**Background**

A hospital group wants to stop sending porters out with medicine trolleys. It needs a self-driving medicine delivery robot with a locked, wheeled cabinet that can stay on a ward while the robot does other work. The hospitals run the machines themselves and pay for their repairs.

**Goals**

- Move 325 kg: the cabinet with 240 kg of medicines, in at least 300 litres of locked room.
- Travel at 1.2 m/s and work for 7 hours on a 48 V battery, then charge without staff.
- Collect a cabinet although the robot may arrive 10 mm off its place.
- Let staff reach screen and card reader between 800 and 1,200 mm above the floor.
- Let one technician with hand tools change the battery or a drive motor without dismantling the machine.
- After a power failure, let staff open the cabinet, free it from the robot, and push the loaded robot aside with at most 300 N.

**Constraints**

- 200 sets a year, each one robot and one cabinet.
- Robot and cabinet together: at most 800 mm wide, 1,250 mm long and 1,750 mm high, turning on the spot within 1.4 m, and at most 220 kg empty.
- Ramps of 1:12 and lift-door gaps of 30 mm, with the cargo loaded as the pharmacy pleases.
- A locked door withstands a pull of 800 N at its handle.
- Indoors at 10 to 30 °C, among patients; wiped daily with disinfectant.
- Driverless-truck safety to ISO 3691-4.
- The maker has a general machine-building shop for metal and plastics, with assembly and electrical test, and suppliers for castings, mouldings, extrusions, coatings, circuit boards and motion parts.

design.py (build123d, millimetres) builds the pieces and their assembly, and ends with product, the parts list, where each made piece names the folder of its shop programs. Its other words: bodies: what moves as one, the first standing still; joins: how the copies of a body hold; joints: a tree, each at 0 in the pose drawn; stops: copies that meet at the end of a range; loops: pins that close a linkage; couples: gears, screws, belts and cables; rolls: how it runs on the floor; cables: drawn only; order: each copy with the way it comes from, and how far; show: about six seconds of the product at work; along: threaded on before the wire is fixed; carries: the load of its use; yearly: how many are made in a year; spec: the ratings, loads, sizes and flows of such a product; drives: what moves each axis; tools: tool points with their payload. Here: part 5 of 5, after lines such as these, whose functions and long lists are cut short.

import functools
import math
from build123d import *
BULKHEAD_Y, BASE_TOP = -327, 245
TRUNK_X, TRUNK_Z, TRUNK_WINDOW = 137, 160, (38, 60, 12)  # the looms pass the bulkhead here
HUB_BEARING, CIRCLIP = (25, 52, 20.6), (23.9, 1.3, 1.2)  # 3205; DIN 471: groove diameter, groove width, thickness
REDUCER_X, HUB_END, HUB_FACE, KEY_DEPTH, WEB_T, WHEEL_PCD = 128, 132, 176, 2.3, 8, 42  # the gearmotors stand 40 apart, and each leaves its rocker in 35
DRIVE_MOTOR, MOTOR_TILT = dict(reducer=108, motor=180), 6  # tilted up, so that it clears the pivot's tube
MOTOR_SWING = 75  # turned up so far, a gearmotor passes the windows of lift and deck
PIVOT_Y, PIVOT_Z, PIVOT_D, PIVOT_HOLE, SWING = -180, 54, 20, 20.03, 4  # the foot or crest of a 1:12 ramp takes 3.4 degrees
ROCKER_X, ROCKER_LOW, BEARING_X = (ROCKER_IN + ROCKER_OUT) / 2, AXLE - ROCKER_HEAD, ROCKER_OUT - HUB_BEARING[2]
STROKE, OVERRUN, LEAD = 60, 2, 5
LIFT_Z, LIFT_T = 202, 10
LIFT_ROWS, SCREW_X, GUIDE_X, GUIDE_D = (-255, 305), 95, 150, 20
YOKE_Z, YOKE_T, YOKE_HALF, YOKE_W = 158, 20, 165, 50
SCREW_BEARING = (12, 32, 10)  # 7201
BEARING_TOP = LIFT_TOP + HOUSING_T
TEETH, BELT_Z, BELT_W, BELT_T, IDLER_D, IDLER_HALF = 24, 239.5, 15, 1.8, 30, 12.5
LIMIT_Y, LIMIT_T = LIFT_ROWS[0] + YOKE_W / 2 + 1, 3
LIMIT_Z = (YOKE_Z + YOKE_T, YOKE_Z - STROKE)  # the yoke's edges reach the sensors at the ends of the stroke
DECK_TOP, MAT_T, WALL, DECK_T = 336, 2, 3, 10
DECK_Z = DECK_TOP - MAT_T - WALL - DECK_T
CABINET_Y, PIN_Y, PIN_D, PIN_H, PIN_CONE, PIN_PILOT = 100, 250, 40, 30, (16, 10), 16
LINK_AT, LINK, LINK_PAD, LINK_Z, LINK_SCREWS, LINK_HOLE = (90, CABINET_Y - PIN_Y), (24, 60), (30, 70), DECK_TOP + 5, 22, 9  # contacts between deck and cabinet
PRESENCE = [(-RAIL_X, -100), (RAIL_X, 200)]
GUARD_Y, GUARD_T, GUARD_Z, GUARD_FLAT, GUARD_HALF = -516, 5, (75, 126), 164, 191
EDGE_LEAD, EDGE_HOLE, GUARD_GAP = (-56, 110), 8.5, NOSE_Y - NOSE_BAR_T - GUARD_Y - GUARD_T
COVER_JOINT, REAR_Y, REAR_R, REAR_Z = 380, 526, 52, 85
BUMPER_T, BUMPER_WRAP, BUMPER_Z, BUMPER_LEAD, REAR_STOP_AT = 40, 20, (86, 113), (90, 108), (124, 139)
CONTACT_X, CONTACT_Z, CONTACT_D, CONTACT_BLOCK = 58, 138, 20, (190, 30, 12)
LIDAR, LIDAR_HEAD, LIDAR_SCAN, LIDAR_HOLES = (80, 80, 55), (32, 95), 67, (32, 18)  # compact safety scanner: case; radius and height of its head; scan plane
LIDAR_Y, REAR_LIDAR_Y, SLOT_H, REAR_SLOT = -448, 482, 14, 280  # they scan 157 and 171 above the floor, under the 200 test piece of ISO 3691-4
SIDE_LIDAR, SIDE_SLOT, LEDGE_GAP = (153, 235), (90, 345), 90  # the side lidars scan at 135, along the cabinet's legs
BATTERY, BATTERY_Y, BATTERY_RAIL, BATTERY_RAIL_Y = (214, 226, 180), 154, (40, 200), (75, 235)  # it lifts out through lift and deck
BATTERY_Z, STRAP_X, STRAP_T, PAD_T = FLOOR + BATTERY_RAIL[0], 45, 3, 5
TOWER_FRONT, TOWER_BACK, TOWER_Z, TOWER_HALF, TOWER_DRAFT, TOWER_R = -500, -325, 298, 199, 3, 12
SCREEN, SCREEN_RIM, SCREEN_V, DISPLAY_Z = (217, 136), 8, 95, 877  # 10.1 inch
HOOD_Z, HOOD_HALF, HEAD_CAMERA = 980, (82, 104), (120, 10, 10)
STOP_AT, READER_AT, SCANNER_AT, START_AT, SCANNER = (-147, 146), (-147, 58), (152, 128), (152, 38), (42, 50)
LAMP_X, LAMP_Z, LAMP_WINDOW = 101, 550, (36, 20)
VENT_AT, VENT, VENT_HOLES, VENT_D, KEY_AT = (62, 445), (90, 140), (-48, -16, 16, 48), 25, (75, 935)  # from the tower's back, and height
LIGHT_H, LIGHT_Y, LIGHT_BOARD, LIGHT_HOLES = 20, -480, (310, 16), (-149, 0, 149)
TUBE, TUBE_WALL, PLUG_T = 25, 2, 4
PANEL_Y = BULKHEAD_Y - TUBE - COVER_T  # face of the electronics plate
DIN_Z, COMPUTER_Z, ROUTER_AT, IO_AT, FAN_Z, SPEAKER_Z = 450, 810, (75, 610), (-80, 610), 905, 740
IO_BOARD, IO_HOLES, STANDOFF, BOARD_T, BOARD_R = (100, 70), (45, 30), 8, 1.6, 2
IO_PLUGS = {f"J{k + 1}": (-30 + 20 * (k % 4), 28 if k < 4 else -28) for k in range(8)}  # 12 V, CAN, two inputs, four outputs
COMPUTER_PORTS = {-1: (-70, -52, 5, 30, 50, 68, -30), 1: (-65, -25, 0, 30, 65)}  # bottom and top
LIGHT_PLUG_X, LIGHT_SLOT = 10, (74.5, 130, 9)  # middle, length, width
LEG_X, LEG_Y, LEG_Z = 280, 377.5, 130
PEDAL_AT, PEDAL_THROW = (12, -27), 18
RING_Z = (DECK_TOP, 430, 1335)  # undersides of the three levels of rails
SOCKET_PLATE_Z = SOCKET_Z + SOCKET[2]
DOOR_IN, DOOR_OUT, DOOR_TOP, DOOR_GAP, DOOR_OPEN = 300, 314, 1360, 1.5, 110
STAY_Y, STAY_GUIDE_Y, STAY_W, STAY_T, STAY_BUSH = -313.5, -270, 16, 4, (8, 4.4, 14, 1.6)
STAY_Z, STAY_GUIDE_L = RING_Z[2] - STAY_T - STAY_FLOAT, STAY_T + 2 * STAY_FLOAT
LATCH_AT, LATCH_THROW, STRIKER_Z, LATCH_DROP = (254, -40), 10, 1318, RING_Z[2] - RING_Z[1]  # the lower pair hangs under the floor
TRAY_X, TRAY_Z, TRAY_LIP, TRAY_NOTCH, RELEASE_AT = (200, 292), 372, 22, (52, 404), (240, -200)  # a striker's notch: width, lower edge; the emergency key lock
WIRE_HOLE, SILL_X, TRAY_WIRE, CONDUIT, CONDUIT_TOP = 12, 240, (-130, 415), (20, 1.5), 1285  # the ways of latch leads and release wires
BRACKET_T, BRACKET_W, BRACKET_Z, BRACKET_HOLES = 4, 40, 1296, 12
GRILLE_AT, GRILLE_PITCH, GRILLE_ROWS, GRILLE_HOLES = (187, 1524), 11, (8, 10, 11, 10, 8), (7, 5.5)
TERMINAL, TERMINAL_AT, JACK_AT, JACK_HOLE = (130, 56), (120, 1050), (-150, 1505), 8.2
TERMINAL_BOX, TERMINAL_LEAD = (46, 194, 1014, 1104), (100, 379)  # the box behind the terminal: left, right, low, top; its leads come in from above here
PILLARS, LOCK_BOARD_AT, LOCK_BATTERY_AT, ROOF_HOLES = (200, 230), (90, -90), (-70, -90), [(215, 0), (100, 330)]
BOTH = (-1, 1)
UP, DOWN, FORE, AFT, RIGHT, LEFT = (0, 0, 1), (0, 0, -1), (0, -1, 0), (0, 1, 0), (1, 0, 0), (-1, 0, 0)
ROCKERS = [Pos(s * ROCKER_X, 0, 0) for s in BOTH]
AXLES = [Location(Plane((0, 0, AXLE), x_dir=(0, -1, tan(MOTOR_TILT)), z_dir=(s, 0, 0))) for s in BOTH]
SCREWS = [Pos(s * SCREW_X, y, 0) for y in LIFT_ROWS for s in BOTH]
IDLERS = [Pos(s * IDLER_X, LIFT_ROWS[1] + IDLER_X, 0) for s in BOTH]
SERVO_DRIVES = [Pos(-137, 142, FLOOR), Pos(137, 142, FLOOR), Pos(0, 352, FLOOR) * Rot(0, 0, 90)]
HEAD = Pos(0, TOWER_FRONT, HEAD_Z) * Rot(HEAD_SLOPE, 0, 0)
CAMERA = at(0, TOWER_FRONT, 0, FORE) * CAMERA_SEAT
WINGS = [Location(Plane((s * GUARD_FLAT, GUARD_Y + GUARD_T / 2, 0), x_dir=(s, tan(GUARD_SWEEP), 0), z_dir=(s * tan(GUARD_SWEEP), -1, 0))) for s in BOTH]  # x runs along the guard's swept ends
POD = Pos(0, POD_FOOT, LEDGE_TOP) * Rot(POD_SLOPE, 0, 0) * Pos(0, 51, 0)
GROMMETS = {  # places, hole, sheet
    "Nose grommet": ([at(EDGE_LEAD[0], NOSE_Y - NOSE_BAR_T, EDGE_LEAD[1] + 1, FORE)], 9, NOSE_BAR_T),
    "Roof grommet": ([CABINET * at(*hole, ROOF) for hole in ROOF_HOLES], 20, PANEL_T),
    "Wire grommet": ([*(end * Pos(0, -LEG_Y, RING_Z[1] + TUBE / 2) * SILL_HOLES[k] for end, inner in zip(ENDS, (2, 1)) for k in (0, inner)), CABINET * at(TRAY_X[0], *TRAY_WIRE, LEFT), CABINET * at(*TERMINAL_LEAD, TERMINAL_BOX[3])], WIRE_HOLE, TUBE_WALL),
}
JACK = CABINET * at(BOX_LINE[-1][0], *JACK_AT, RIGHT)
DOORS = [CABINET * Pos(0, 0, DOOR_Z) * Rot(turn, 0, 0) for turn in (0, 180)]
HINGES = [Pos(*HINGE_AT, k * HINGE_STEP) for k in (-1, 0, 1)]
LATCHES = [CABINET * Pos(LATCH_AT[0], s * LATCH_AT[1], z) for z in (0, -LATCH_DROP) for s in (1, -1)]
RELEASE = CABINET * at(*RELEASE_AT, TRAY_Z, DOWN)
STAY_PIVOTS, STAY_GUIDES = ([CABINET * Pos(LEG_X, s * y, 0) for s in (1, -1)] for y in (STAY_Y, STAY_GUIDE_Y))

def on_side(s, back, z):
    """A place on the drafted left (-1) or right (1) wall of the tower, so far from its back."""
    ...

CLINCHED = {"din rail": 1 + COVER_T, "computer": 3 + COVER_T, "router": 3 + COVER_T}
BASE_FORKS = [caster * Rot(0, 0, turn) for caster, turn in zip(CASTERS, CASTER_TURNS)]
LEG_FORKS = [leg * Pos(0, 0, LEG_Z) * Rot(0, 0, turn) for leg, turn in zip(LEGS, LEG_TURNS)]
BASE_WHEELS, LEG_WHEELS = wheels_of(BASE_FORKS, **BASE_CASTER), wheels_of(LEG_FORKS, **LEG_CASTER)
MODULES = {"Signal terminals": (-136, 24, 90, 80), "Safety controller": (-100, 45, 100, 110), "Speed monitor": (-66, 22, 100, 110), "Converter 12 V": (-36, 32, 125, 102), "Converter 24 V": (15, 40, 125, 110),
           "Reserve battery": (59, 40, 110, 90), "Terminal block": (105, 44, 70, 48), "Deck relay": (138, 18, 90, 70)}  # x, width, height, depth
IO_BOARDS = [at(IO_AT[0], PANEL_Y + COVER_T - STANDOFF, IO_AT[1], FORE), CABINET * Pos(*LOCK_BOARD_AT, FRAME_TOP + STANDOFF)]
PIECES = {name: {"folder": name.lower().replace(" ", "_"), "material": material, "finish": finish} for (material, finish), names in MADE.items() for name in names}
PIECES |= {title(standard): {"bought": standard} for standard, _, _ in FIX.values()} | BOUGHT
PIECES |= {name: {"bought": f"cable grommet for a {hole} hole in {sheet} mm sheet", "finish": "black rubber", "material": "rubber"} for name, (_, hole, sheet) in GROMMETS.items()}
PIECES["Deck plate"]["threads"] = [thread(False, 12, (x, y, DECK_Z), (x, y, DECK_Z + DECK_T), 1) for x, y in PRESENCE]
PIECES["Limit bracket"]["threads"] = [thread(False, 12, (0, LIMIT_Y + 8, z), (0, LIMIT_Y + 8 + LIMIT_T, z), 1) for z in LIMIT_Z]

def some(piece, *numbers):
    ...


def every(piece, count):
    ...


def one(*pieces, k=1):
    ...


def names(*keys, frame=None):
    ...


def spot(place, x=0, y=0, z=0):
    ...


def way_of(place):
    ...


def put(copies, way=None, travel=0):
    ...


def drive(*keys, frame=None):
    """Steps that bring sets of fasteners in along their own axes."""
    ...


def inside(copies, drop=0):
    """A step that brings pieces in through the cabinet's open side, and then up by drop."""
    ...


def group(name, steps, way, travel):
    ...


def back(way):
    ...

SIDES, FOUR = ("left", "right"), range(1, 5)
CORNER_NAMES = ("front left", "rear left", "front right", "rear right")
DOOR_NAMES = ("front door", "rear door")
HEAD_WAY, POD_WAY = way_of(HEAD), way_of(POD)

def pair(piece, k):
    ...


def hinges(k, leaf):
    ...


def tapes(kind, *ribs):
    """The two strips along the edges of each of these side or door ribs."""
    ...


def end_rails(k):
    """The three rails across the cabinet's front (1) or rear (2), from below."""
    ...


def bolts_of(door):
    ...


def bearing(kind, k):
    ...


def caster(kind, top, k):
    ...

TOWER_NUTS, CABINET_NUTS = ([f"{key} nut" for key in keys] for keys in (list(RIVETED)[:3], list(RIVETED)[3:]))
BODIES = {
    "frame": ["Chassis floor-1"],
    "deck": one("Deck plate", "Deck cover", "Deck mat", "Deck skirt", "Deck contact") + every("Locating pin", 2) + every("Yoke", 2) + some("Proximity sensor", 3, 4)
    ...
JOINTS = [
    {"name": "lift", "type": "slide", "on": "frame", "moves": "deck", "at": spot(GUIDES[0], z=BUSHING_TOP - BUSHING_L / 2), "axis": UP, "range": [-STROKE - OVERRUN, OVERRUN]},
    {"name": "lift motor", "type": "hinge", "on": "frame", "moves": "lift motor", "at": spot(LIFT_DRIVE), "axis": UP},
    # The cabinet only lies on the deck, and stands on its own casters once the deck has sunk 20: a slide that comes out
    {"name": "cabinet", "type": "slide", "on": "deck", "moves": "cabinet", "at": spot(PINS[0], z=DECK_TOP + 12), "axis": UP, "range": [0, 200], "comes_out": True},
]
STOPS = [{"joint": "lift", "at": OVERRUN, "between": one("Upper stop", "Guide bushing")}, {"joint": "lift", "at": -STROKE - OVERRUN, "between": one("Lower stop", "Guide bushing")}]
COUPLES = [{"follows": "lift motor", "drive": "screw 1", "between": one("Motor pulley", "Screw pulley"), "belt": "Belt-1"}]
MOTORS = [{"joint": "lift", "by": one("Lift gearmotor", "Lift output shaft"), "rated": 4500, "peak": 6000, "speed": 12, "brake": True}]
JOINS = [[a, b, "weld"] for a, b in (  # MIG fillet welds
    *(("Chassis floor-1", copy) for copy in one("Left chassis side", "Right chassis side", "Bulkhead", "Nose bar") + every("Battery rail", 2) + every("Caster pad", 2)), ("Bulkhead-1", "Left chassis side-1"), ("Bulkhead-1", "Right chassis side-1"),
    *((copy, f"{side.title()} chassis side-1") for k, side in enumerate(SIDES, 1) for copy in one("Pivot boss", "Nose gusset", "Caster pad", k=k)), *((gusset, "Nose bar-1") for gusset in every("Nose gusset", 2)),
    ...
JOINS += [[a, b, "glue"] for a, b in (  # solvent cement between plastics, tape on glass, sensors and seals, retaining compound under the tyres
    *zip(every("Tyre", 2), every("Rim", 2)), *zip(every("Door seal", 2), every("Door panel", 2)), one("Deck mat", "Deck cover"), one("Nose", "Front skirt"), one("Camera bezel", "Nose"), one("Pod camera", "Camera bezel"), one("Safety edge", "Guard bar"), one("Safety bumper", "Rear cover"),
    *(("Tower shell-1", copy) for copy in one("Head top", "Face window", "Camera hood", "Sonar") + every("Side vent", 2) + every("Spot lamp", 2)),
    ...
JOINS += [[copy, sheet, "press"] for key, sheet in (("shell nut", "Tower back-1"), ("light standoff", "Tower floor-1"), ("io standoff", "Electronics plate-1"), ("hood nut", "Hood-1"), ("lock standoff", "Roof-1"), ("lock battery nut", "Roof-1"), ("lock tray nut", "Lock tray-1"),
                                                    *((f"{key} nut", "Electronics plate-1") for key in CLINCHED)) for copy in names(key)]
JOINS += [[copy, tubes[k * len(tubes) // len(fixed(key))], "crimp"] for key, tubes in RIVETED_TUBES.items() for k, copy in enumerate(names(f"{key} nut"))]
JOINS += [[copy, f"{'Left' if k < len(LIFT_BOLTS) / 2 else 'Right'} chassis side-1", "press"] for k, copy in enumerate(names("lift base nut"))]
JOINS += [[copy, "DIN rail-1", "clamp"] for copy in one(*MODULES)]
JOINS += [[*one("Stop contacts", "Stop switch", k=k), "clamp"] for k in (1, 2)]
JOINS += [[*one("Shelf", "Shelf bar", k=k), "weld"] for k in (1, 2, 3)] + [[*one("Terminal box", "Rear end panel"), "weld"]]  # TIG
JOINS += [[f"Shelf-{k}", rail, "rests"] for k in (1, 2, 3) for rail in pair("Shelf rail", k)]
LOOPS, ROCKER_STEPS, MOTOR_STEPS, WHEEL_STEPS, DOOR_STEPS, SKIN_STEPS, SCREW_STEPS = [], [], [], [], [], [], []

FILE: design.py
for k, side in enumerate(SIDES, 1):
    out, rocker, wheel, beam = way_of(AXLES[k - 1]), f"{side} rocker", f"{side} wheel", f"{side.title()} rocker-1"
    inner, outer = pair("Pivot bush", k)
    BODIES[rocker] = [beam, inner, outer, f"Base caster plate-{2 * k - 1}"] + one("Drive gearmotor", "Bearing cap", "Rocker plate", "Hub bearing outer ring", k=k) + names("reducer", "rocker plate", "front caster", frame=k - 1)
    BODIES[wheel] = one("Hub", "Circlip", "Hub bearing inner ring", "Drive output shaft", "Rim", "Tyre", k=k) + names("wheel", frame=k - 1)
    JOINTS += [{"name": f"{side} suspension", "type": "hinge", "on": "frame", "moves": rocker, "at": spot(ROCKERS[k - 1], 0, PIVOT_Y, PIVOT_Z), "axis": RIGHT, "range": [-SWING, SWING], "holds_by": "load"},
               {"name": wheel, "type": "hinge", "on": rocker, "moves": wheel, "at": spot(AXLES[k - 1], z=BEARING_X + HUB_BEARING[2] / 2), "axis": RIGHT}]
    STOPS += [{"joint": f"{side} suspension", "at": -s * SWING, "between": [beam, pad]} for s, pad in zip(BOTH, pair("Bump stop", k))]
    MOTORS += [{"joint": wheel, "by": one("Drive gearmotor", "Drive output shaft", k=k), "rated": 23, "peak": 60, "speed": 860, "brake": True}]
    JOINS += [[bush, beam, "press"] for bush in (inner, outer)] + [[*one("Hub bearing inner ring", "Hub", k=k), "press"], [*one("Circlip", "Hub", k=k), "snap"]]
    ROCKER_STEPS += [{"group": f"{side} beam", "steps": [put(beam), put(inner, back(out), 25), put(outer, out, 25)]}, {"put": [f"@{side} beam"], "path": [[0, 0, 4], [0, 95, 0], [0, 0, 220]]}]
    draw, rise = -36 * out[0], Vector(0, -math.cos(math.radians(MOTOR_SWING)), math.sin(math.radians(MOTOR_SWING)))
    MOTOR_STEPS += [{"put": one("Drive gearmotor", "Drive output shaft", k=k), "turn": {"at": spot(AXLES[k - 1]), "axis": LEFT, "angle": MOTOR_SWING - MOTOR_TILT},
                     "path": [[draw, 0, 0], spot(Pos(rise * 75)), [1.5 * draw, 0, 0], spot(Pos(rise * 260))]}]
    hub = [put(f"Hub-{k}"), put(f"Bearing cap-{k}", back(out), 30), put(bearing("Hub", k), back(out), 27), put(f"Circlip-{k}", back(out), 6)]
    WHEEL_STEPS += [*group(f"{side} hub", hub, out, 75), *drive("reducer", frame=k - 1), *group(wheel, [put(f"Rim-{k}"), put(f"Tyre-{k}", out, 40)], out, 45), *drive("wheel", frame=k - 1)]

for k in FOUR:
    screw = f"screw {k}"
    BODIES[screw] = one("Ball screw", "Screw pulley", k=k) + pair("Screw bearing inner ring", k) + names("screw nut", "pulley", frame=k - 1)
    JOINTS += [{"name": screw, "type": "hinge", "on": "frame", "moves": screw, "at": spot(SCREWS[k - 1], z=BEARING_TOP - SCREW_BEARING[2]), "axis": UP}]
    COUPLES += [{"follows": screw, "drive": "lift", "ratio": -360 / LEAD, "between": one("Ball screw", "Ball nut", k=k), "unit": True}]
    JOINS += [[*one(f"{end} stop", "Guide post", k=k), "press"] for end in ("Upper", "Lower")]
    SCREW_STEPS += [put(f"Screw housing-{k}", UP, 22), put(bearing("Screw", 2 * k - 1), UP, 24), put(bearing("Screw", 2 * k), UP, 14)]
    for kind, base, forks, wheels in (("Base", f"{SIDES[k // 2]} rocker" if k % 2 else "frame", BASE_FORKS, BASE_WHEELS), ("Leg", "cabinet", LEG_FORKS, LEG_WHEELS)):
        name = f"{CORNER_NAMES[k - 1]} {kind.lower()} caster"
        BODIES[f"{name} fork"], BODIES[f"{name} wheel"] = [f"{kind} caster fork-{k}"], one(f"{kind} caster wheel", f"{kind} caster tyre", k=k)
        JOINTS += [{"name": f"{name} swivel", "type": "hinge", "on": base, "moves": f"{name} fork", "at": spot(forks[k - 1], z=-14), "axis": UP},
                   {"name": f"{name} wheel", "type": "hinge", "on": f"{name} fork", "moves": f"{name} wheel", "at": spot(wheels[k - 1]), "axis": way_of(wheels[k - 1])}]
    brake = f"{name} brake"
    BODIES[brake] = [f"Leg caster pedal-{k}"]
    JOINTS += [{"name": brake, "type": "hinge", "on": f"{name} fork", "moves": brake, "at": spot(LEG_FORKS[k - 1], PEDAL_AT[0], 0, PEDAL_AT[1]), "axis": back(way_of(LEG_WHEELS[k - 1])), "range": [0, PEDAL_THROW],
                "holds_by": one("Leg caster pedal", "Leg caster fork", k=k)}]
    STOPS += [{"joint": brake, "at": PEDAL_THROW, "between": one("Leg caster pedal", "Leg caster tyre", k=k)}]

for k, door in enumerate(DOOR_NAMES, 1):
    idler, stay, bolts = f"idler {k}", f"{door} stay", dict(zip(bolts_of(door), (k, k + 2)))
    strips = tapes("Door", 2 * k - 1, 2 * k)
    BODIES[stay] = one("Door stay", "Stay bush", k=k) + names("stay pivot", frame=k - 1)
    BODIES[idler] = [f"Idler roller-{k}"]
    BODIES[door] = one("Door panel", "Door skin", "Door seal", "Handle", "Stay bracket", "Handle rib", "Stay rib", k=k) + strips + hinges(k, "door") + names("hinge door", "handle", "stay bracket", frame=k - 1)
    for bolt, n in bolts.items():
        BODIES[bolt] = [f"Latch bolt-{n}"]
        BODIES[door] += [f"Striker-{n}", *names("striker", frame=n - 1)]
        JOINTS += [{"name": bolt, "type": "slide", "on": "cabinet", "moves": bolt, "at": spot(LATCHES[n - 1], z=STRIKER_Z + 15), "axis": way_of(LATCHES[n - 1]), "range": [0, LATCH_THROW]}]
        MOTORS += [{"joint": bolt, "by": one("Latch", "Latch bolt", k=n), "rated": 50, "peak": 80, "speed": 20}]
    JOINTS += [{"name": idler, "type": "hinge", "on": "frame", "moves": idler, "at": spot(IDLERS[k - 1], z=BELT_Z), "axis": UP},
               {"name": door, "type": "hinge", "on": "cabinet", "moves": door, "at": spot(DOORS[k - 1] * HINGES[1]), "axis": back(way_of(DOORS[k - 1])), "range": [0, DOOR_OPEN], "after": dict.fromkeys(bolts, LATCH_THROW)},
               {"name": stay, "type": "hinge", "on": door, "moves": stay, "at": spot(STAY_PIVOTS[k - 1], z=STAY_Z - BRACKET_T / 2), "axis": UP}]
    LOOPS += [{"between": [stay, "cabinet"], "type": "slot", "at": spot(STAY_GUIDES[k - 1], z=STAY_Z + STAY_T / 2), "axis": UP, "along": AFT}]
    STOPS += [{"joint": door, "at": DOOR_OPEN, "between": [f"Door stay-{k}", f"Stay guide bush-{k}"]}]
    leaf = [put(f"Door panel-{k}"), *(put(list(both), LEFT, 15) for both in zip(hinges(k, "door"), hinges(k, "frame"))), *drive("hinge door", frame=k - 1), put(one("Handle rib", "Stay rib", k=k), RIGHT, 15),
            put(f"Stay bracket-{k}", LEFT, 10), *drive("stay bracket", frame=k - 1), put(f"Door seal-{k}", LEFT, 10), *drive("handle", frame=k - 1)]
    DOOR_STEPS += [*group(door, leaf, RIGHT, 70), {"put": names("hinge post", frame=k - 1), "path": [[-32, 0, 0], [0, 50 * (3 - 2 * k), 0], [-600, 0, 0]]},
                   *(step for n in bolts.values() for step in (inside(f"Striker-{n}", 10), *drive("striker", frame=n - 1))),
                   inside(f"Door stay-{k}"), inside(one("Stay bush", "Stay guide bush", k=k), 14), inside(names("stay pivot", "stay guide", frame=k - 1), 24)]
    # A skin covers the hinges' nuts, so it goes on once both doors hang and their gap is set; the handle's screws wait in the rib, and are turned in with the door open
    SKIN_STEPS += [put(strips, RIGHT, 10), put(f"Door skin-{k}", RIGHT, 30), put(f"Handle-{k}", RIGHT, 15)]

LIFT_STEPS = [
    put("Lift base-1"), *SCREW_STEPS, put(every("Guide bushing", 4), UP, 12), *drive("bushing"),
    *(step for k in (1, 2) for step in group(f"yoke {k}", [
        put(f"Yoke-{k}"), *(step for n in (2 * k - 1, 2 * k) for step in (put(one("Ball screw", "Ball nut", k=n), DOWN, 105), *drive("ball nut", frame=n - 1), put(f"Guide post-{n}", UP, 12), *drive("guide foot", frame=n - 1))),
        put(pair("Upper stop", k), UP, 150)], DOWN, 130)),
    *drive("screw nut"), put(every("Housing cap", 4), UP, 42), *drive("housing"), put(every("Screw pulley", 4), UP, 30), *drive("pulley"),
    put(every("Motor spacer", 4), UP, 10), put("Motor plate-1", UP, 10), *drive("motor plate"), put(one("Lift gearmotor", "Lift output shaft"), DOWN, 50), *drive("lift reducer"), put("Motor pulley-1", UP, 30), *drive("motor pulley"),
    put(every("Idler post", 2), UP, 30), *(put(one("Idler sleeve", "Idler roller", k=k), UP, 30) for k in (1, 2)), *drive("idler"),
    {"put": ["Belt-1"], "in_place": "wound"},  # an endless belt, laid on with all four stops up against the bushings and the motor slid forward, and then tensioned
    put("Limit bracket-1", DOWN, 30), *drive("limit bracket"), put(every("Proximity sensor", 2), AFT, 20), *drive("limit nut"), put(every("Lower stop", 4), UP, 12),
    put(some("Lidar", 3, 4), DOWN, 20), *drive("side lidar"),
]
DECK_STEPS = [put("Deck plate-1"), put(every("Locating pin", 2), UP, 15), *drive("pin"), put(some("Proximity sensor", 3, 4), DOWN, 20), *drive("presence nut"),
              put("Deck contact-1", UP, 15), *drive("deck contact"), put("Deck skirt-1", DOWN, 15), *drive("deck skirt")]
TOWER_STEPS = [
    put("Tower upright-1"), put(every("Tower rung", 2), RIGHT, 10), put("Tower upright-2", RIGHT, 10), put(every("Tower foot", 2), DOWN, 25), *drive(*TOWER_NUTS),
    *group("tower floor", [put("Tower floor-1"), *drive("light standoff"), put("Light diffuser-1", DOWN, 10), *drive("diffuser"), put("Light board-1", UP, 10), *drive("light board")], FORE, 40), *drive("tower floor"),
    *group("tower back", [put("Tower back-1"), *drive("shell nut"), put(one("Fan", "Speaker"), FORE, 40), *drive("fan", "tower speaker", "tower speaker nut")], AFT, 40), *drive("tower back"),
]
PANEL_STEPS = [put("Electronics plate-1"), *drive("io standoff", *(f"{key} nut" for key in CLINCHED)), put("DIN rail-1", FORE, 10), *drive("din rail"), *(put(f"{module}-1", RIGHT, 310) for module in MODULES),
               put(one("Computer", "Router", "IO board"), FORE, 15), *drive("computer", "router", "io board")]
HEAD_STEPS = [
    put("Head top-1"), put(one("Touchscreen", "Code scanner"), back(HEAD_WAY), 15), put(one("Stop switch", "Stop button"), HEAD_WAY, 52), put(one("Reset button", "Card reader"), HEAD_WAY, 38),
    put(["Stop switch nut-1", *every("Panel nut", 2)], back(HEAD_WAY), 42),
]
SHELL_STEPS = [
    put("Tower shell-1"), *group("head", HEAD_STEPS, HEAD_WAY, 45), *group("face", [put("Face window-1"), put("Face display-1", AFT, 10)], FORE, 22),
    put("Stop contacts-1", back(HEAD_WAY), 15), put("Camera hood-1", FORE, 15), put("Head camera-1", way_of(CAMERA), 30), put(["Sonar-1", *every("Spot lamp", 2)], AFT, 20),
    *(put(f"Side vent-{k}", way_of(on_side(s, *VENT_AT)), 10) for k, s in enumerate(BOTH, 1)),
    *(step for s, switch, nut in zip(BOTH, one("Key switch", "Brake release button"), some("Panel nut", 3, 4)) for step in (put(switch, way_of(on_side(s, *KEY_AT)), 38), put(nut, back(way_of(on_side(s, *KEY_AT))), 35))),
]
NOSE_STEPS = [put("Front skirt-1"), put(every("Nose pillar", 4), DOWN, 20), *drive("pillar head"),
              *group("pod", [put("Nose-1"), put("Camera bezel-1", back(POD_WAY), 6), put("Pod camera-1", back(POD_WAY), 7)], UP, 20)]
CABINET_STEPS = [
    put("Wall post-1"), put(end_rails(1), RIGHT, 10), put("Door post-1", RIGHT, 10), put(some("Brace", 1, 2), FORE, 30),
    put(every("Long rail", 5) + every("Latch rail", 2), AFT, 10), put(every("Socket plate", 2), DOWN, 30),
    *group("rear frame", [put("Wall post-2"), put(end_rails(2), RIGHT, 10), put("Door post-2", RIGHT, 10), put(some("Brace", 3, 4), AFT, 30)], AFT, 20),
    put(every("Leg plug", 4), DOWN, 25), *drive(*CABINET_NUTS), *(put(caster("Leg", "stem", k) + [f"Leg caster pedal-{k}"], DOWN, 25) for k in FOUR),
    put(one("Round socket", "Slotted socket", "Cabinet contact"), DOWN, 25), *drive("socket", "cabinet contact"),
    *(put(one("Latch", "Latch bolt", k=k), UP, 55) for k in FOUR), *drive("latch"), *(put(f"Wire grommet-{k}", way_of(place), 10) for k, place in zip(FOUR, GROMMETS["Wire grommet"][0])),
    put("Cabinet floor-1", LEFT, 600), *drive("cabinet floor"),
    put(some("Shelf rail", 1, 3, 5), AFT, 30), put(some("Shelf rail", 2, 4, 6), FORE, 30), *drive("shelf rail"),
    *(step for k in (1, 2, 3) for step in group(f"shelf {k}", [put(f"Shelf-{k}"), put(f"Shelf bar-{k}", DOWN, 35)], LEFT, 600)),
    *group("end 1", [put("Front end panel-1"), put("Conduit-1", AFT, 30)], FORE, 50),
    *group("end 2", [put("Rear end panel-1"), put("Terminal box-1", FORE, 30), put("Wire grommet-6", UP, 10), put("Conduit-2", FORE, 30)], AFT, 50), *drive("end panel"),
    put(every("Post gasket", 2), RIGHT, 15), put(every("Rail gasket", 2), RIGHT, 15), *DOOR_STEPS, *SKIN_STEPS,
    *group("lock tray", [put("Lock tray-1"), *drive("lock tray nut"), put("Wire grommet-5", LEFT, 30), put("Release lock-1", DOWN, 50), put("Panel nut-5", UP, 85)], DOWN, 125), *drive("lock tray"),
    *group("roof", [put("Roof-1"), *drive("lock standoff", "lock battery nut"), put(every("Roof grommet", 2), UP, 25), put(["IO board-2", "Lock battery-1"], UP, 25), *drive("lock board", "lock battery")], UP, 30), *drive("roof"),
    *group("cap", [put("Cap-1"), put(every("Cap pillar", 4), DOWN, 20), *drive("cap"),
                   *group("top box", [put("Hood-1"), *drive("hood nut"), put("Charging socket-1", RIGHT, 25), *drive("jack nut"), put("Rear cheek-1", AFT, 10),
                                      *group("front cheek", [put("Front cheek-1"), put("Speaker-2", AFT, 10), *drive("cabinet speaker")], FORE, 30)], UP, 15), *drive("cheek", "hood")], UP, 70), inside(names("cap pillar"), 45),
    *({"put": some("Panel shim", *numbers), "path": [[0, 50 * s, 0], [-20, 0, 0]]} for s, numbers in ((1, (1, 2, 3)), (-1, (4, 5, 6)))),
    put("Side wall-1", LEFT, 10), *drive("side wall"), put(tapes("Side", 1, 2, 3), LEFT, 10), put(every("Side rib", 3), LEFT, 10), put("Side skin-1", LEFT, 20),
    put("Card terminal-1", AFT, 30),
]
REAR_STEPS = [put("Rear cover-1"), put("Contact block-1", AFT, 10), *drive("contact block"), put(every("Charging contact", 2), AFT, 12), *drive("contact"), put("Safety bumper-1", AFT, 25),
              put(one("Stop switch", "Stop button", k=2), AFT, 45), put("Stop switch nut-2", FORE, 25), put("Stop contacts-2", FORE, 15)]
# Service, with the cabinet on or off: the right side cover opens the main fuse, the left one the drives' fuses, and the hand drive lowers a dead robot's deck
# With the cabinet off, the deck's cover (four screws) opens the belt and the sensors, and the battery lifts out under its two straps
# With its wheel off and its four screws out, a gearmotor is turned up, drawn off its hub and lifted out through the raised deck; lift, battery and rockers stay in
ORDER = [
    put("Chassis floor-1"), *(step for k, (side, way) in enumerate(zip(SIDES, (LEFT, RIGHT)), 1) for step in group(f"{side} side", [put(f"{side.title()} chassis side-1"), put(f"Pivot boss-{k}", back(way), 35)], way, 50)),
    put("Bulkhead-1", UP, 215), put(every("Nose gusset", 2), UP, 60), put("Nose bar-1", FORE, 20), put(every("Battery rail", 2), UP, 200), put(every("Caster pad", 2), AFT, 130),
    put("Nose grommet-1", FORE, 10), put(every("Edge trim", 2), AFT, 10), *drive("lift base nut"), put(every("Bump stop", 4), UP, 200),
    *ROCKER_STEPS, put(["Pivot tube-1", *every("Pivot shim", 2)], UP, 200), put("Pivot shaft-1", LEFT, 410), *drive("pivot"), put(every("Rocker plate", 2), UP, 60), *drive("rocker plate"),
    *(put(caster("Base", "plate", k), DOWN, 110) for k in FOUR), *drive("caster", "front caster", "caster nut"),
    put(every("Servo drive", 3) + one("Contactor", "Precharge unit", "Main fuse", "Drive fuses") + ["Lidar-2"], UP, 220), *drive("servo drive", "switchgear"), *drive("end lidar", frame=1),
    *group("tower", TOWER_STEPS, UP, 220), *drive("tower foot", "tower", "tower nut"),
    *group("lift", LIFT_STEPS, UP, 170), *drive("lift base"), *group("rear cover", REAR_STEPS, AFT, 160), *drive("rear cover"),
    *group("deck", DECK_STEPS, UP, 100), *drive("guide head"), put("Battery-1", UP, 300),
    *(step for k in (1, 2) for step in group(f"strap {k}", [put(f"Battery strap-{k}"), put(f"Battery pad-{k}", DOWN, 20)], UP, 160)), *drive("strap"),
    *MOTOR_STEPS, *WHEEL_STEPS, *({"put": [f"Side cover-{k}"], "path": [[2 * s, 0, 0], [0, 0, -8], [20 * s, 0, 0]]} for k, s in enumerate(BOTH, 1)), *drive("side cover"),
    put("Deck cover-1", UP, 50), *drive("deck cover"), put("Deck mat-1", UP, 30),
    {"put": ["Neck cover-1"], "path": [[0, -2, 0], [0, 0, -21], [0, -190, 0]]}, *drive("neck"), {"put": ["Lidar-1"], "path": [[0, 0, 35], [0, -140, 0]]}, *drive("end lidar", frame=0),
    *group("electronics", PANEL_STEPS, FORE, 160), *drive("electronics plate"), *group("nose", NOSE_STEPS, FORE, 190), *drive("pillar foot"),
    *(put(f"Guard spacer-{k}", way_of(wing), 20) for k, wing in enumerate(WINGS, 1)), put("Guard bar-1", FORE, 25), *drive("guard"), put("Safety edge-1", FORE, 10),
    *group("shell", SHELL_STEPS, FORE, 190), *drive("shell"),
    {"group": "cabinet", "steps": CABINET_STEPS}, {"put": ["@cabinet"], "path": [[0, 0, PIN_H + 5], [0, 900, 0]]},
]


def cable(d, colour, *points, body="frame"):
    """A cable through (x, y, z) on body, or (other body, x, y, z)."""
    spots = [Vector(*point[-3:]) for point in points]
    legs = [(b - a).normalized() for a, b in zip(spots, spots[1:])]
    ways = [(a + b).normalized() for a, b in zip(legs[:1] + legs, legs + legs[-1:])]
    return {"d": d, "finish": f"{colour} rubber", "through": [[point[0] if len(point) > 3 else body, list(here), [round(v, 3) for v in way]] for point, here, way in zip(points, spots, ways)]}


def leads(*points, body="frame"):
    """A red and a black core side by side."""
    return [cable(1.8, colour, *((x + s * 1.25, y, z + s * 0.5) for x, y, z in points), body=body) for s, colour in zip(BOTH, ("red", "black"))]


def riser(s, lane, row):
    """A lane behind the neck cover and through the tower's floor, on the left (-1) or right (1)."""
    x, y = s * (TRUNK_X - 8 + 8 * lane), BULKHEAD_Y - 10 - 9.5 * row
    return [(x, y, 195), (x, y, TOWER_Z - 10), (x, y - 9, TOWER_Z + 24 - 4 * row), (x, y - 34, TOWER_Z + 47 - 6 * row)]


def trunk(s, lane, row):
    """A lane through the bulkhead's window and on up the riser."""
    x, y, _ = riser(s, lane, row)[0]
    return [(x + s * 3, BULKHEAD_Y + 8, TRUNK_Z - 10 * row), (x + s, y + 4, TRUNK_Z + 16 - 8 * row), *riser(s, lane, row)]


def past_yoke(s, lane, row):
    """A lane along the left (-1) or right (1) side, clear of the front yoke, and on up the trunk."""
    x, z = s * (YOKE_HALF + 9 + 8 * lane), TRUNK_Z - 10 * row
    return [(x, LIFT_ROWS[0] + 35, z), (x, LIFT_ROWS[0] - 22, z), *trunk(s, lane, row)]


def from_battery(x):
    """The first two points of a lead from the battery's front plug."""
    y, z = BATTERY_Y - BATTERY[1] / 2 - 10, BATTERY_Z + BATTERY[2] - 26
    return [(x, y, z), (x, y - 6, z)]


def behind_battery(x):
    """The first three points of a lead from the battery's rear plug, down between the battery and the rear yoke."""
    return [(x, BATTERY_Y + BATTERY[1] / 2 + 6.5, BATTERY_Z + BATTERY[2] - drop) for drop in (32, 70, 120)]


def from_side_lidar(s):
    """The first two points of a lead from the front of a side lidar's case."""
    return [(s * SIDE_LIDAR[0], SIDE_LIDAR[1] - LIDAR[1] / 2 - run, LIFT_Z - 18) for run in (0, 20)]


def motor_plug(k, end, up):
    """The last two points of a lead to the rear (-1) or front (1) of a wheel motor's connector."""
    x, z = DRIVE_MOTOR["motor"] - 36, REDUCER_X - DRIVE_MOTOR["reducer"] + 67.5
    return on(f"{SIDES[k]} rocker", *(spot(AXLES[k], x + end * run, -BOTH[k] * up, z) for run in (26, 12)))


def slack(x, start, turn, end):
    """A service loop: with it the shell stands 250 in front of the tower while it is plugged up."""
    r, y = math.copysign(19, start - turn), TOWER_FRONT + 34
    return [(x, y, start), (x, y, turn + r), (x, y + 19, turn), (x, y + 38, turn + r), (x, y + 38, end)]


def to_top(x, start, k):
    """Through a service loop to a socket on top of the computer."""
    goal = port(1, k)
    return [*slack(x, start, 770, 895), ((x + goal[0][0]) / 2, TOWER_FRONT + 94, 920), *goal]


def to_rail(x, start):
    """Through a service loop and over, on the way down to the rail."""
    return [*slack(x, start, 590, 690), (x, TOWER_FRONT + 88, 706), (x, TOWER_FRONT + 104, 685)]


def under_roof(u):
    """From over the roof, through its grommet and back under it to the rear conduit."""
    return [(213 + u * 0.8, 96, 1385), (215 + u, CABINET_Y, 1356), (215 + u, 122, 1334), (205 + u, 170, 1330), (40 + u, 420, 1326)]


def to_terminal(u):
    """From over the roof, through its rear grommet and down behind the shelves to the top of the card terminal; u places a lead in the bundle."""
    x, y, hole = TERMINAL_LEAD[0], CABINET_Y + TERMINAL_LEAD[1] + u, CABINET_Y + ROOF_HOLES[1][1] + 1.8 * u
    return [(x, hole - 45, 1404 + 2 * u), (x, hole, 1380 + u), (x, hole, 1352), (x, hole + 19, 1326 + u), (x, y - 3.5, 1296 + u), (x, y, 1260), (x, y, 1120), (x, y, TERMINAL_AT[1] + TERMINAL[1] / 2)]


def down_end(s, u, v):
    """Down the front (-1) or rear (1) conduit, along the sill rail and out into the lock tray; u and v place a wire in the bundle."""
    y, z = CABINET_Y + s * LEG_Y, RING_Z[1] + TUBE / 2
    return [*((u, y + s * v, high) for high in (CONDUIT_TOP, CONDUIT_TOP - 40, z + 50, z + 13)), (5 + 0.7 * u, y + s * v, z + 0.7 * u), (20, y + s * v, z - 5 + u), (60, y + s * v, z - 4 + u),
            (SILL_X - 50, y + s * (5 + v), z + u), (SILL_X - 19, y + s * (5.5 + v), z + u), (SILL_X - 5.5 + 0.7 * v, y + s * 0.7 * v, z + u), *((SILL_X + v, y - s * run, z + u) for run in (13, 30))]


def terminal(module, end, across, out):
    """The last two points of a lead to the bottom (-1) or top (1) of a rail module."""
    x, _, high, _ = MODULES[module]
    return [(x + across, PANEL_Y - out, DIN_Z + end * (high / 2 + rise)) for rise in (18, 0)]


def plug(name, board=0):
    """The first two points of a lead from a socket of an I/O board."""
    return [tuple(spot(IO_BOARDS[board], *IO_PLUGS[name], BOARD_T + rise)) for rise in (1, 20)]


def port(end, k):
    """The last two points of a lead to a socket at the bottom (-1) or top (1) of the computer."""
    return [(COMPUTER_PORTS[end][k], PANEL_Y - 30, COMPUTER_Z + end * rise) for rise in (90, 71)]


def drive_plug(k, n):
    """The first two points of a lead from plug n of a servo drive."""
    return [tuple(spot(SERVO_DRIVES[k], 0, 24 * n - 36, z)) for z in (96, 106)]


def drive_supply(k):
    """The last two points of a servo drive's feed."""
    return [tuple(spot(SERVO_DRIVES[k], 0, y, 32)) for y in (62, 52)]


def under_head(place, depth):
    return [tuple(spot(HEAD, *place, -z)) for z in (depth, depth + 15)]


def on(body, *points):
    return [(body, *point) for point in points]


# Supply and stop circuit
#   48 V, 40 A   battery (BMS, isolated by the key switch; the two rear contacts are dead until it sees its charger) > main fuse > contactor, with the precharge unit across it > drive fuses, in cores of 10 mm2
#   48 V, 20 A   drive fuses > each wheel's servo drive (2 x 2.5 mm2) > its motor, 10 A rated and 30 A peak (3 x 1.5 mm2 and the 24 V brake's pair); the encoder has a screened lead of its own
#   48 V, 10 A   drive fuses > the lift's servo drive (2 x 1.5 mm2) > its motor, 5 A rated and 15 A peak (3 x 0.75 mm2 and the brake's pair); the encoder likewise
#   48 V, 15 A   tap and negative stud of the main fuse's block > fused terminals in the tower > both converters
#   24 V, 10 A   computer; reserve battery; safety controller, which feeds and reads the four lidars, edge and bumper, the two limit and two presence sensors, both stop buttons, the reset button
#                and the speed monitor, and switches the coils of contactor, precharge unit and deck relay; the speed monitor reads both channels of each wheel's safety encoder by a lead of its own
#                signal terminals: each lidar's stop outputs to the safety controller and its Ethernet through the router to the computer; one chain with 24 V, quick stop, safe torque off and
#                brake release from the safety controller, and the computer's CAN, to the drives and the BMS
#   24 V, 2 A    signal terminals > deck relay with its electronic fuse > deck contact. Its 24 V and CAN pins are dead unless both presence sensors see the cabinet; a 10 mA pair tells that it is seated
#   24 V, 2 A    reserve battery > brake release button > both wheel brakes: while it is held, the robot can be pushed, also when stopped, switched off or flat
#                (down a slope the robot keeps to 0.8 m/s, and its drives brake at 0.5 m/s2 within 1.7 s, so that it doesn't tip)
#   12 V, 10 A   router, both screens, I/O board: J3 sonar, J5 light strip, J6 and J7 spot lamps, J8 fan, J2 CAN to the computer
#    5 V, USB    computer > two depth cameras, card reader, code scanner; the computer's amplifier drives the speaker
#   12 V, 3 A    cabinet: deck contact or socket > lock battery > I/O board: J5 to J8 latches, 1 A each and one door at a time, J3 and J4 contacts of the upper latches,
#                J2 CAN to the robot and to the card terminal, which drives the second speaker. Without power, the release lock's wires draw the bolts.
# A lead with several cores is drawn as one cable, and plugs, lugs and the ties that hold the looms every 150 are left off
# No stop passes through the computer. On any trip the safety controller's quick-stop line makes the drives brake at 1 m/s2, or at 0.5 m/s2 down a slope, and the speed monitor watches the ramp. At rest, after 1.3 s (1.7 s down a slope), or at once
#   if the speed lies over the ramp, the controller takes the torque off and lets the brakes close. After a lidar's trip the robot goes on by itself once the field has been clear for 2 s;
#   a stop button, the edge or the bumper also opens the contactor, until reset.
# The measured speed picks each lidar's field: 1.1 m ahead at 1.2 m/s; those for 0.8 m/s and less allow for braking at 0.5 m/s2. A field is muted, as in docking, only while the speed monitor sees 0.1 m/s or less.
# Neither wheels nor lift start while a door is open, or a lifted cabinet is not seated.
SIGNALS, SAFETY, SPEED, TWELVE, TWENTY_FOUR, RESERVE, FUSED, RELAY = MODULES
CABLES = [
    cable(7, "red", *behind_battery(5), (10, 274, 106), (24, 275, 79), (45, 274, 62), (104, 263, 50), (149, 254, 54), (163, 251, 56)),
    cable(7, "black", *behind_battery(-5), (5, 274, 91), (19, 274, 70), (53, 270, 50), (110, 261, 39), (152, 253, 44), (163, 251, 46)),
    *(cable(7, colour, (s * (171 + 1.5 * u), 257, 50), (s * (166 + 1.4 * u), 274 + u / 2, 49), (s * (150 + u), 288 + u, 47), (s * 125, 293 + u, 46), (s * 22, 293 + u, 46)) for s in (1, -1) for colour, u in (("red", 0), ("black", 8))),
    cable(4, "red", (105, 330, 50), (95, 325, 51), (80, 320, 52), (53, 315, 51), (22, 312, 48)),
    cable(4, "grey", (93, 340, 50), (74, 335, 50), (56, 330, 50), (34, 323, 49), (22, 319, 48)),
    cable(9, "orange", (-163, 234, 58), (-160, 233, 59), (-143, 218, 64), *drive_supply(0)),
    cable(9, "orange", (-163, 245, 58), (-139, 252, 58), (-94, 261, 60), (5, 263, 66), (92, 264, 66), (118, 247, 67), (131, 227, 67), *drive_supply(1)),
    cable(7, "orange", (-163, 251, 45), (-151, 269, 49), (-136, 290, 54), (-109, 323, 61), (-83, 344, 65), *drive_supply(2)),
    *(cable(10, "orange", *drive_plug(k, 0), (s * 133, 93, 163), (s * 124, 65, 175), (s * 108, 11, 163), (s * 92, -64, 116), *motor_plug(k, -1, 6)) for k, s in enumerate(BOTH)),
    *(cable(6, "green", *drive_plug(k, 1), (s * 136, 115, 168), (s * 131, 77, 184), (s * 120, 21, 169), (s * 99, -52, 110), (s * 91, -87, 91), *motor_plug(k, -1, -7)) for k, s in enumerate(BOTH)),
    cable(8, "orange", *drive_plug(2, 0), (48, 355, 165), (76, 366, 186), (96, 376, 193), (113, 386, 196), (118, 390, 196)),
    cable(5, "green", *drive_plug(2, 1), (22, 351, 162), (56, 353, 187), (89, 363, 195), (108, 374, 196), (130, 390, 196)),
    *(cable(6, colour, (s * CONTACT_X, REAR_Y - 3, CONTACT_Z), (s * CONTACT_X, REAR_Y - 16, CONTACT_Z), (s * 65, 450, 130), (s * 74, 389, 109), (s * 71, 332, 84), (s * 57, 298, 80), (s * 39, 278, 90), (s * 23, 272, 112), *behind_battery(s * 16)[::-1])
      for s, colour in zip(BOTH, ("red", "black"))),
    cable(7, "orange", (163, 226, 46), (143, 220, 49), (121, 205, 56), (113, 176, 69), (112, 114, 97), (115, 44, 124), (124, -9, 136), (153, -106, 145), (170, -163, 148), *past_yoke(1, 1, 1), (131, -390, 354), *terminal(FUSED, -1, 0, 28)),
    cable(4, "grey", (19, 305, 66), (47, 303, 68), (94, 286, 73), (115, 255, 84), (117, 176, 111), (118, 89, 139), (122, 49, 149), (135, -25, 162), (154, -125, 168), *past_yoke(1, 0, 0), (85, -400, 362), (-65, -377, 357), *terminal(SAFETY, -1, 16, 20)),

    cable(5, "violet", *drive_plug(0, 3), (-139, 171, 159), (-144, 140, 176), (-147, 64, 178), (-147, -56, 167), (-166, -154, 162), *past_yoke(-1, 0, 0), *terminal(SIGNALS, -1, 6, 24)),
    *(cable(5, "violet", *drive_plug(k, 2), (s * 132, 160, 153), (s * 121, 176, 157), (s * 111, 202, 141), (s * 114, 245, 101), (s * 115, 277, 80), (s * 114, 316, 75), (s * 112, 349, 96), (s * 88, 367, 150), *over, *drive_plug(2, 3 - k)[::-1])
      for k, s, over in ((0, -1, [(-52, 358, 161)]), (1, 1, [(46, 365, 177), (2, 356, 168)]))),
    cable(5, "violet", *from_battery(16), (29, 7, 227), (79, 10, 223), (117, 47, 219), (137, 102, 210), (140, 141, 193), (138, 170, 164), *drive_plug(1, 3)[::-1]),
    cable(4, "grey", *from_battery(-16), (-23, 10, 223), (-72, 11, 215), (-116, 3, 215), (-145, -23, 200), (-164, -102, 190), (-189, -155, 172), *past_yoke(-1, 2, 0),
          (-165, -385, 420), *to_rail(-168, 880)[::-1], (-140, -440, 915), (-138, -404, 930), tuple(spot(on_side(-1, *KEY_AT), z=-34))),
    cable(5, "green", (-40, 460, 145), (-54, 452, 141), (-103, 415, 121), (-123, 384, 107), (-134, 333, 88), (-130, 280, 78), (-120, 227, 80), (-113, 165, 98), (-117, 87, 131), (-123, 54, 141), (-137, -34, 152), (-178, -136, 168),
          *past_yoke(-1, 1, 0), *terminal(SIGNALS, -1, -6, 24)),
    cable(5, "green", (20, LIDAR_Y + 40, 118), (36, -398, 122), (63, -385, 131), (109, -367, 155), (130, -359, 178), *riser(1, 1, 2), (110, -420, 341), (-104, -417, 346), *terminal(SIGNALS, -1, 6, 60)),
    cable(5, "green", *from_side_lidar(-1), (-141, 89, 189), (-156, -40, 174), (-170, -111, 155), (-177, -175, 144), *past_yoke(-1, 1, 2), *terminal(SIGNALS, -1, -6, 42)),
    cable(5, "green", *from_side_lidar(1), (150, 87, 184), (152, -61, 172), (163, -133, 165), *past_yoke(1, 1, 0), (84, -399, 374), (-99, -395, 359), *terminal(SIGNALS, -1, 6, 42)),
    cable(5, "green", *motor_plug(0, 1, 0)[::-1], (-99, -187, 96), (-170, -191, 100), (-192, -202, 127), *past_yoke(-1, 2, 2), (-107, -412, 337), *terminal(SPEED, -1, -5, 34)),
    cable(5, "green", *motor_plug(1, 1, 0)[::-1], (97, -187, 103), (148, -203, 131), (165, -209, 143), *past_yoke(1, 0, 1), (86, -409, 346), (-40, -393, 356), *terminal(SPEED, -1, 5, 40)),
    cable(4, "yellow", (BUMPER_LEAD[0], REAR_Y, BUMPER_LEAD[1]), (BUMPER_LEAD[0], REAR_Y - 14, BUMPER_LEAD[1]), (85, 467, 109), (92, 450, 119), (106, 451, 133), (113, 466, 139), (113, 476, 139)),
    cable(5, "yellow", (134, 476, 139), (130, 453, 134), (128, 424, 125), (130, 372, 102), (132, 327, 87), (129, 286, 78), (122, 237, 76), (114, 181, 88), (114, 98, 116), (121, 46, 131), (133, -16, 140), (155, -89, 130), (191, -165, 133),
          *past_yoke(1, 2, 2), (103, -432, 347), (-62, -407, 351), *terminal(SAFETY, -1, 16, 46)),
    cable(5, "violet", *on("deck", (*LINK_AT, DECK_Z + DECK_T), (*LINK_AT, 308), (92, -140, 291), (97, -116, 284)), (101, -36, 228), (104, -26, 205), (112, -48, 187), (140, -118, 184), (184, -181, 163), (192, -210, 153),
          *past_yoke(1, 2, 1), *terminal(RELAY, -1, 0, 44)),
    cable(3.5, "grey", (0, LIMIT_Y + 30, LIMIT_Z[0]), (-25, -190, 173), (-52, -182, 168), (-111, -179, 159), (-151, -194, 153), *past_yoke(-1, 0, 1), *terminal(SAFETY, -1, -14, 34)),
    cable(3.5, "grey", (0, LIMIT_Y + 30, LIMIT_Z[1]), (-9, -192, 112), (-18, -186, 124), (-45, -176, 144), (-83, -172, 155), (-149, -187, 155), *past_yoke(-1, 1, 1), *terminal(SAFETY, -1, -14, 50)),
    cable(3.5, "grey", *on("deck", (*PRESENCE[0], 305.5), (-149, -94, 290), (-146, -74, 282)), (-138, -7, 223), (-140, -3, 204), (-145, -16, 182), (-163, -109, 165), (-188, -178, 153), *past_yoke(-1, 2, 1), (-137, -413, 352), *terminal(SAFETY, -1, -14, 82)),
    cable(3.5, "grey", *on("deck", (*PRESENCE[1], 305.5), (149, 192, 298), (148, 181, 288)), (145, 85, 208), (149, 45, 192), (159, -11, 183), (177, -102, 176), (186, -155, 170), *past_yoke(1, 2, 0),
          (103, -396, 355), (-65, -424, 356), *terminal(SAFETY, -1, 16, 72)),
    cable(4, "yellow", (EDGE_LEAD[0], GUARD_Y, EDGE_LEAD[1]), *((EDGE_LEAD[0], y, EDGE_LEAD[1] + 1) for y in (-500, -485)), (-57, -446, 116), (-72, -406, 130), (-101, -375, 152), (-116, -364, 168), *riser(-1, 0, 2), *terminal(SAFETY, -1, 0, 60)),
    cable(4, "black", tuple(spot(POD, z=-20)), (5, -432, 200), (19, -417, 189), (48, -396, 174), (84, -376, 167), (114, -362, 177), *riser(1, 0, 2), (125, -425, 378), (113, -436, 449), (84, -408, 589), *port(-1, 5)),
    cable(6, "violet", *terminal(RELAY, 1, 0, 44)[::-1], (111, -396, 555), (-5, -397, 574), (-119, -417, 550), *terminal(SIGNALS, 1, -6, 60)),
    cable(4, "yellow", *terminal(SPEED, 1, 0, 30)[::-1], (-79, -400, 533), *terminal(SAFETY, 1, 8, 62)),
    cable(6, "orange", *terminal(FUSED, 1, -10, 22)[::-1], (80, -388, 540), (35, -410, 550), *terminal(TWENTY_FOUR, 1, 6, 60)),
    cable(6, "orange", *terminal(FUSED, 1, 8, 22)[::-1], (96, -400, 556), (-10, -425, 562), *terminal(TWELVE, 1, 6, 72)),
    cable(5, "red", *terminal(TWENTY_FOUR, -1, 0, 86)[::-1], (-15, -440, 356), (-75, -440, 362), *terminal(SAFETY, -1, 8, 88)),
    cable(4, "red", *terminal(TWENTY_FOUR, -1, 10, 66)[::-1], (42, -420, 360), *terminal(RESERVE, -1, 0, 66)),
    cable(4, "red", *terminal(RESERVE, 1, -10, 70)[::-1], (24, -440, 548), (-108, -430, 540), *terminal(SIGNALS, 1, 6, 60)),
    cable(5, "red", *terminal(TWENTY_FOUR, 1, -10, 30)[::-1], *port(-1, 2)),
    cable(5, "red", *plug("J1"), (-100, -400, 610), (-60, -392, 555), *terminal(TWELVE, 1, -8, 30)),
    cable(4, "red", (25, -368, 600), (2, -370, 590), (-25, -372, 560), *terminal(TWELVE, 1, 8, 18)),
    cable(4, "violet", *plug("J2"), (-78, -388, 680), *port(-1, 1)),
    cable(6, "grey", *terminal(SIGNALS, 1, 6, 44)[::-1], (-110, -398, 534), *terminal(SAFETY, 1, 10, 44)),
    cable(5, "violet", *terminal(SIGNALS, 1, -6, 44)[::-1], (-138, -400, 620), (-100, -404, 690), (-44, -392, 704), *port(-1, 6)),
    *(cable(4, "green", *terminal(SIGNALS, 1, across, out)[::-1], (-112, PANEL_Y - out, z), (x - 26, PANEL_Y - out, z), (x, PANEL_Y - 14, ROUTER_AT[1] - 35))
      for across, out, z, x in ((6, 8, 540, 100), (-6, 8, 550, 82), (6, 15, 545, 64), (-6, 15, 555, 46))),
    cable(5, "green", *terminal(SAFETY, 1, -14, 56)[::-1], (-128, -412, 600), (-110, -410, 690), *port(-1, 0)),
    cable(5, "green", (70, -368, 645), (68, -370, 675), *port(-1, 4)),
    *leads((30, -334, 716), (30, -344, 698), (30, -366, 696), *port(-1, 3)),
    cable(4, "red", (-45, -483, 855), (-45, -470, 846), *to_rail(-45, 820), *terminal(TWELVE, 1, -8, 62)),
    cable(4, "red", *under_head((-40, SCREEN_V), 17), (-46, -414, 974), (-54, -456, 944), *to_rail(-56, 910), *terminal(TWELVE, 1, -8, 48)),
    cable(5, "yellow", *under_head(STOP_AT, 40), (-150, -366, 962), (-152, -450, 920), *to_rail(-152, 880), (-150, -388, 580), *terminal(SAFETY, 1, -14, 26)),
    cable(4, "yellow", *under_head(START_AT, 24), *to_rail(130, 920), (112, -408, 600), (60, -446, 572), (-65, -450, 560), *terminal(SAFETY, 1, 10, 84)),
    cable(4, "red", tuple(spot(on_side(1, *KEY_AT), z=-34)), (140, -404, 930), (142, -440, 915), *to_rail(160, 880), (130, -412, 570), *terminal(RESERVE, 1, 10, 60)),
    cable(4, "black", *under_head(READER_AT, 14), *to_top(-100, 920, 0)),
    cable(4, "black", *under_head(SCANNER_AT, 16), (136, -400, 975), (108, -456, 944), *to_top(100, 910, 4)),
    cable(6, "black", *under_head((0, SCREEN_V), 17), (0, -414, 974), (0, -456, 944), *to_top(0, 910, 2)),
    cable(4, "black", tuple(spot(CAMERA, 30, 0, -HEAD_CAMERA[2])), (30, -490, 992), (30, -472, 980), *to_top(30, 940, 3)),
    cable(6, "black", (-25, -483, 900), (-25, -469, 886), *to_top(-25, 850, 1)),
    cable(3, "grey", (0, -483, 526), (0, -472, 534), *slack(-8, 570, 720, 665), (-56, -402, 640), *plug("J3")[::-1]),
    *leads(*plug("J5"), (-104, -420, 570), (-70, -474, 510), (-55, -478, 400), (LIGHT_PLUG_X - 8, LIGHT_Y, 345), (LIGHT_PLUG_X, LIGHT_Y, TOWER_Z + STANDOFF + BOARD_T + 1)),
    *leads((-LAMP_X, -471, LAMP_Z), (-LAMP_X, -461, LAMP_Z + 8), *slack(-88, 590, 720, 610), (-90, -408, 586), *plug("J6")[::-1]),
    *leads((LAMP_X, -471, LAMP_Z), (LAMP_X, -461, LAMP_Z + 8), *slack(70, 600, 720, 620), (40, -418, 590), (-50, -406, 580), *plug("J7")[::-1]),
    *leads(*plug("J8"), (-62, -402, 640), (-104, -390, 740), (-102, -378, 870), (-72, -364, 896), (-54, -348, 898), (-40, -340, 898)),
    cable(5, "red", *plug("J1", 1), (30, 30, 1402), (-37.5, 20, 1400), body="cabinet"),
    cable(4, "violet", *plug("J2", 1), (82, 70, 1422), (90, 220, 1418), *to_terminal(-1.6), body="cabinet"),
    *leads((GRILLE_AT[0], -181, GRILLE_AT[1]), (186, -120, 1522), (178, -30, 1512), (182, 14, 1490), (182, 16, 1462), (152, 90, 1434), (115, 240, 1424), *to_terminal(1.9), body="cabinet"),
    *(cable(3, colour, *plug(name, 1), (190, CABINET_Y + s * 8 - 15, 1400 + u), (215 + u, CABINET_Y + s * 4, 1378), (215 + u, CABINET_Y + s * 4, 1356), (224, CABINET_Y + s * 26, 1340 + u), (240.5, CABINET_Y - s * LATCH_AT[1], 1340 + u), body="cabinet")
      for name, colour, s, u in (("J5", "blue", -1, -3), ("J6", "blue", 1, -3), ("J3", "grey", -1, 3), ("J4", "grey", 1, 3))),
    *(cable(3, "blue", *plug(name, 1), (185, 70, 1408 + s * 2), *under_roof(s * 5.5), (12 + s * 5.5, 466, 1314), *down_end(1, s * 1.6, 1.6 * s), (227 + s * 2, 380, 442), (222 + s * 2, CABINET_Y - s * LATCH_AT[1] + 24, 440 - s * 2),
            (240.5, CABINET_Y - s * LATCH_AT[1], 438), body="cabinet") for name, s in (("J7", -1), ("J8", 1))),
    *(cable(3, colour, *start, *under_roof(u), (12 + u, 466, 1314), *down_end(1, u, -u), (226 - u, 380, 430), (216 - u, 300, 418), (218 - u, 0, 415), (213 - 0.7 * u, -25 + 0.7 * u, 415),
            *((TRAY_X[0] - run, CABINET_Y + TRAY_WIRE[0] + u, TRAY_WIRE[1]) for run in (-1, 16)), (104 + u, -128, 410), *((LINK_AT[0] + u, LINK_AT[1], SOCKET_PLATE_Z + z) for z in (26, 0)), body="cabinet")
      for colour, u, start in (("violet", 1.6, [*plug("J2", 1), (180, 78, 1402)]), ("red", -1.6, [(-37.5, 60, 1400), (0, 68, 1404), (180, 86, 1402)]))),
    # Release wires in their sheaths
    *(cable(3, "black", *(tuple(spot(RELEASE, 0, -run, s * 3 - 37)) for run in (9.5, 25)), (227 - s * 2, 0, 424 - s * 2), (224 - s * 2, CABINET_Y - s * LATCH_AT[1] - 26, 426 - s * 2), (240.5, CABINET_Y - s * LATCH_AT[1], 428), body="cabinet") for s in BOTH),
    *(cable(3, "black", *(tuple(spot(RELEASE, 0, run, -s * 3 - 37)) for run in (9.5, 25)), *down_end(-1, s * 1.6, 0)[::-1], (12 + s * 2, -266, 1314), (40 + s * 3, -220, 1326 - s * 2),
            (218 + s * 2, CABINET_Y - s * LATCH_AT[1] - 30, 1326 - 2 * s), (240.5, CABINET_Y - s * LATCH_AT[1], 1330), body="cabinet") for s in BOTH),
    *leads(tuple(spot(JACK, z=-13)), (222, -44, 1505), (194, 0, 1496), (186, 2, 1464), (140, -25, 1440), (10, -35, 1420), (-37.5, -25, 1400), body="cabinet"),
]

product = {
    "name": "Hospital medicine delivery robot",
    "yearly": 200,
    "pieces": PIECES, "bodies": BODIES, "joins": JOINS, "joints": JOINTS, "stops": STOPS, "loops": LOOPS, "couples": COUPLES, "drives": MOTORS,
    "rolls": {"along": FORE, "wheels": [[f"{side} wheel", f"Tyre-{k}"] for k, side in enumerate(SIDES, 1)] + [[f"{CORNER_NAMES[k - 1]} base caster wheel", f"Base caster tyre-{k}"] for k in (2, 3, 4)]},
    "tools": [{"on": "Deck mat-1", "at": [0, CABINET_Y, DECK_TOP], "payload_kg": 325}],  # the cabinet and 240 kg in it
    "carries": [{"on": ["Cabinet floor-1"], "newtons": 1180}, *({"on": [shelf], "newtons": 390} for shelf in every("Shelf", 3))],
    "cables": CABLES,
    "order": ORDER,
    "show": [
        {"move": {"roll": 600}, "seconds": 1.5},
        {"move": {"lift": -20}, "seconds": 0.4},
        {"move": {"lift": -STROKE, "cabinet": STROKE - 20}, "seconds": 0.7},
        *({"move": move, "seconds": seconds} for door in DOOR_NAMES for move, seconds in (
            (dict.fromkeys(bolts_of(door), LATCH_THROW), 0.1), ({door: DOOR_OPEN - 5}, 0.7), ({door: 0}, 0.6), (dict.fromkeys(bolts_of(door), 0), 0.1))),
        {"move": {"lift": -20, "cabinet": 0}, "seconds": 0.7},
        {"move": {"lift": 0}, "seconds": 0.4},
        {"move": {"roll": 0}, "seconds": 1.2},
    ],
    "spec": {"grams": 183000, "volts": 48, "run_hours": 7},
}
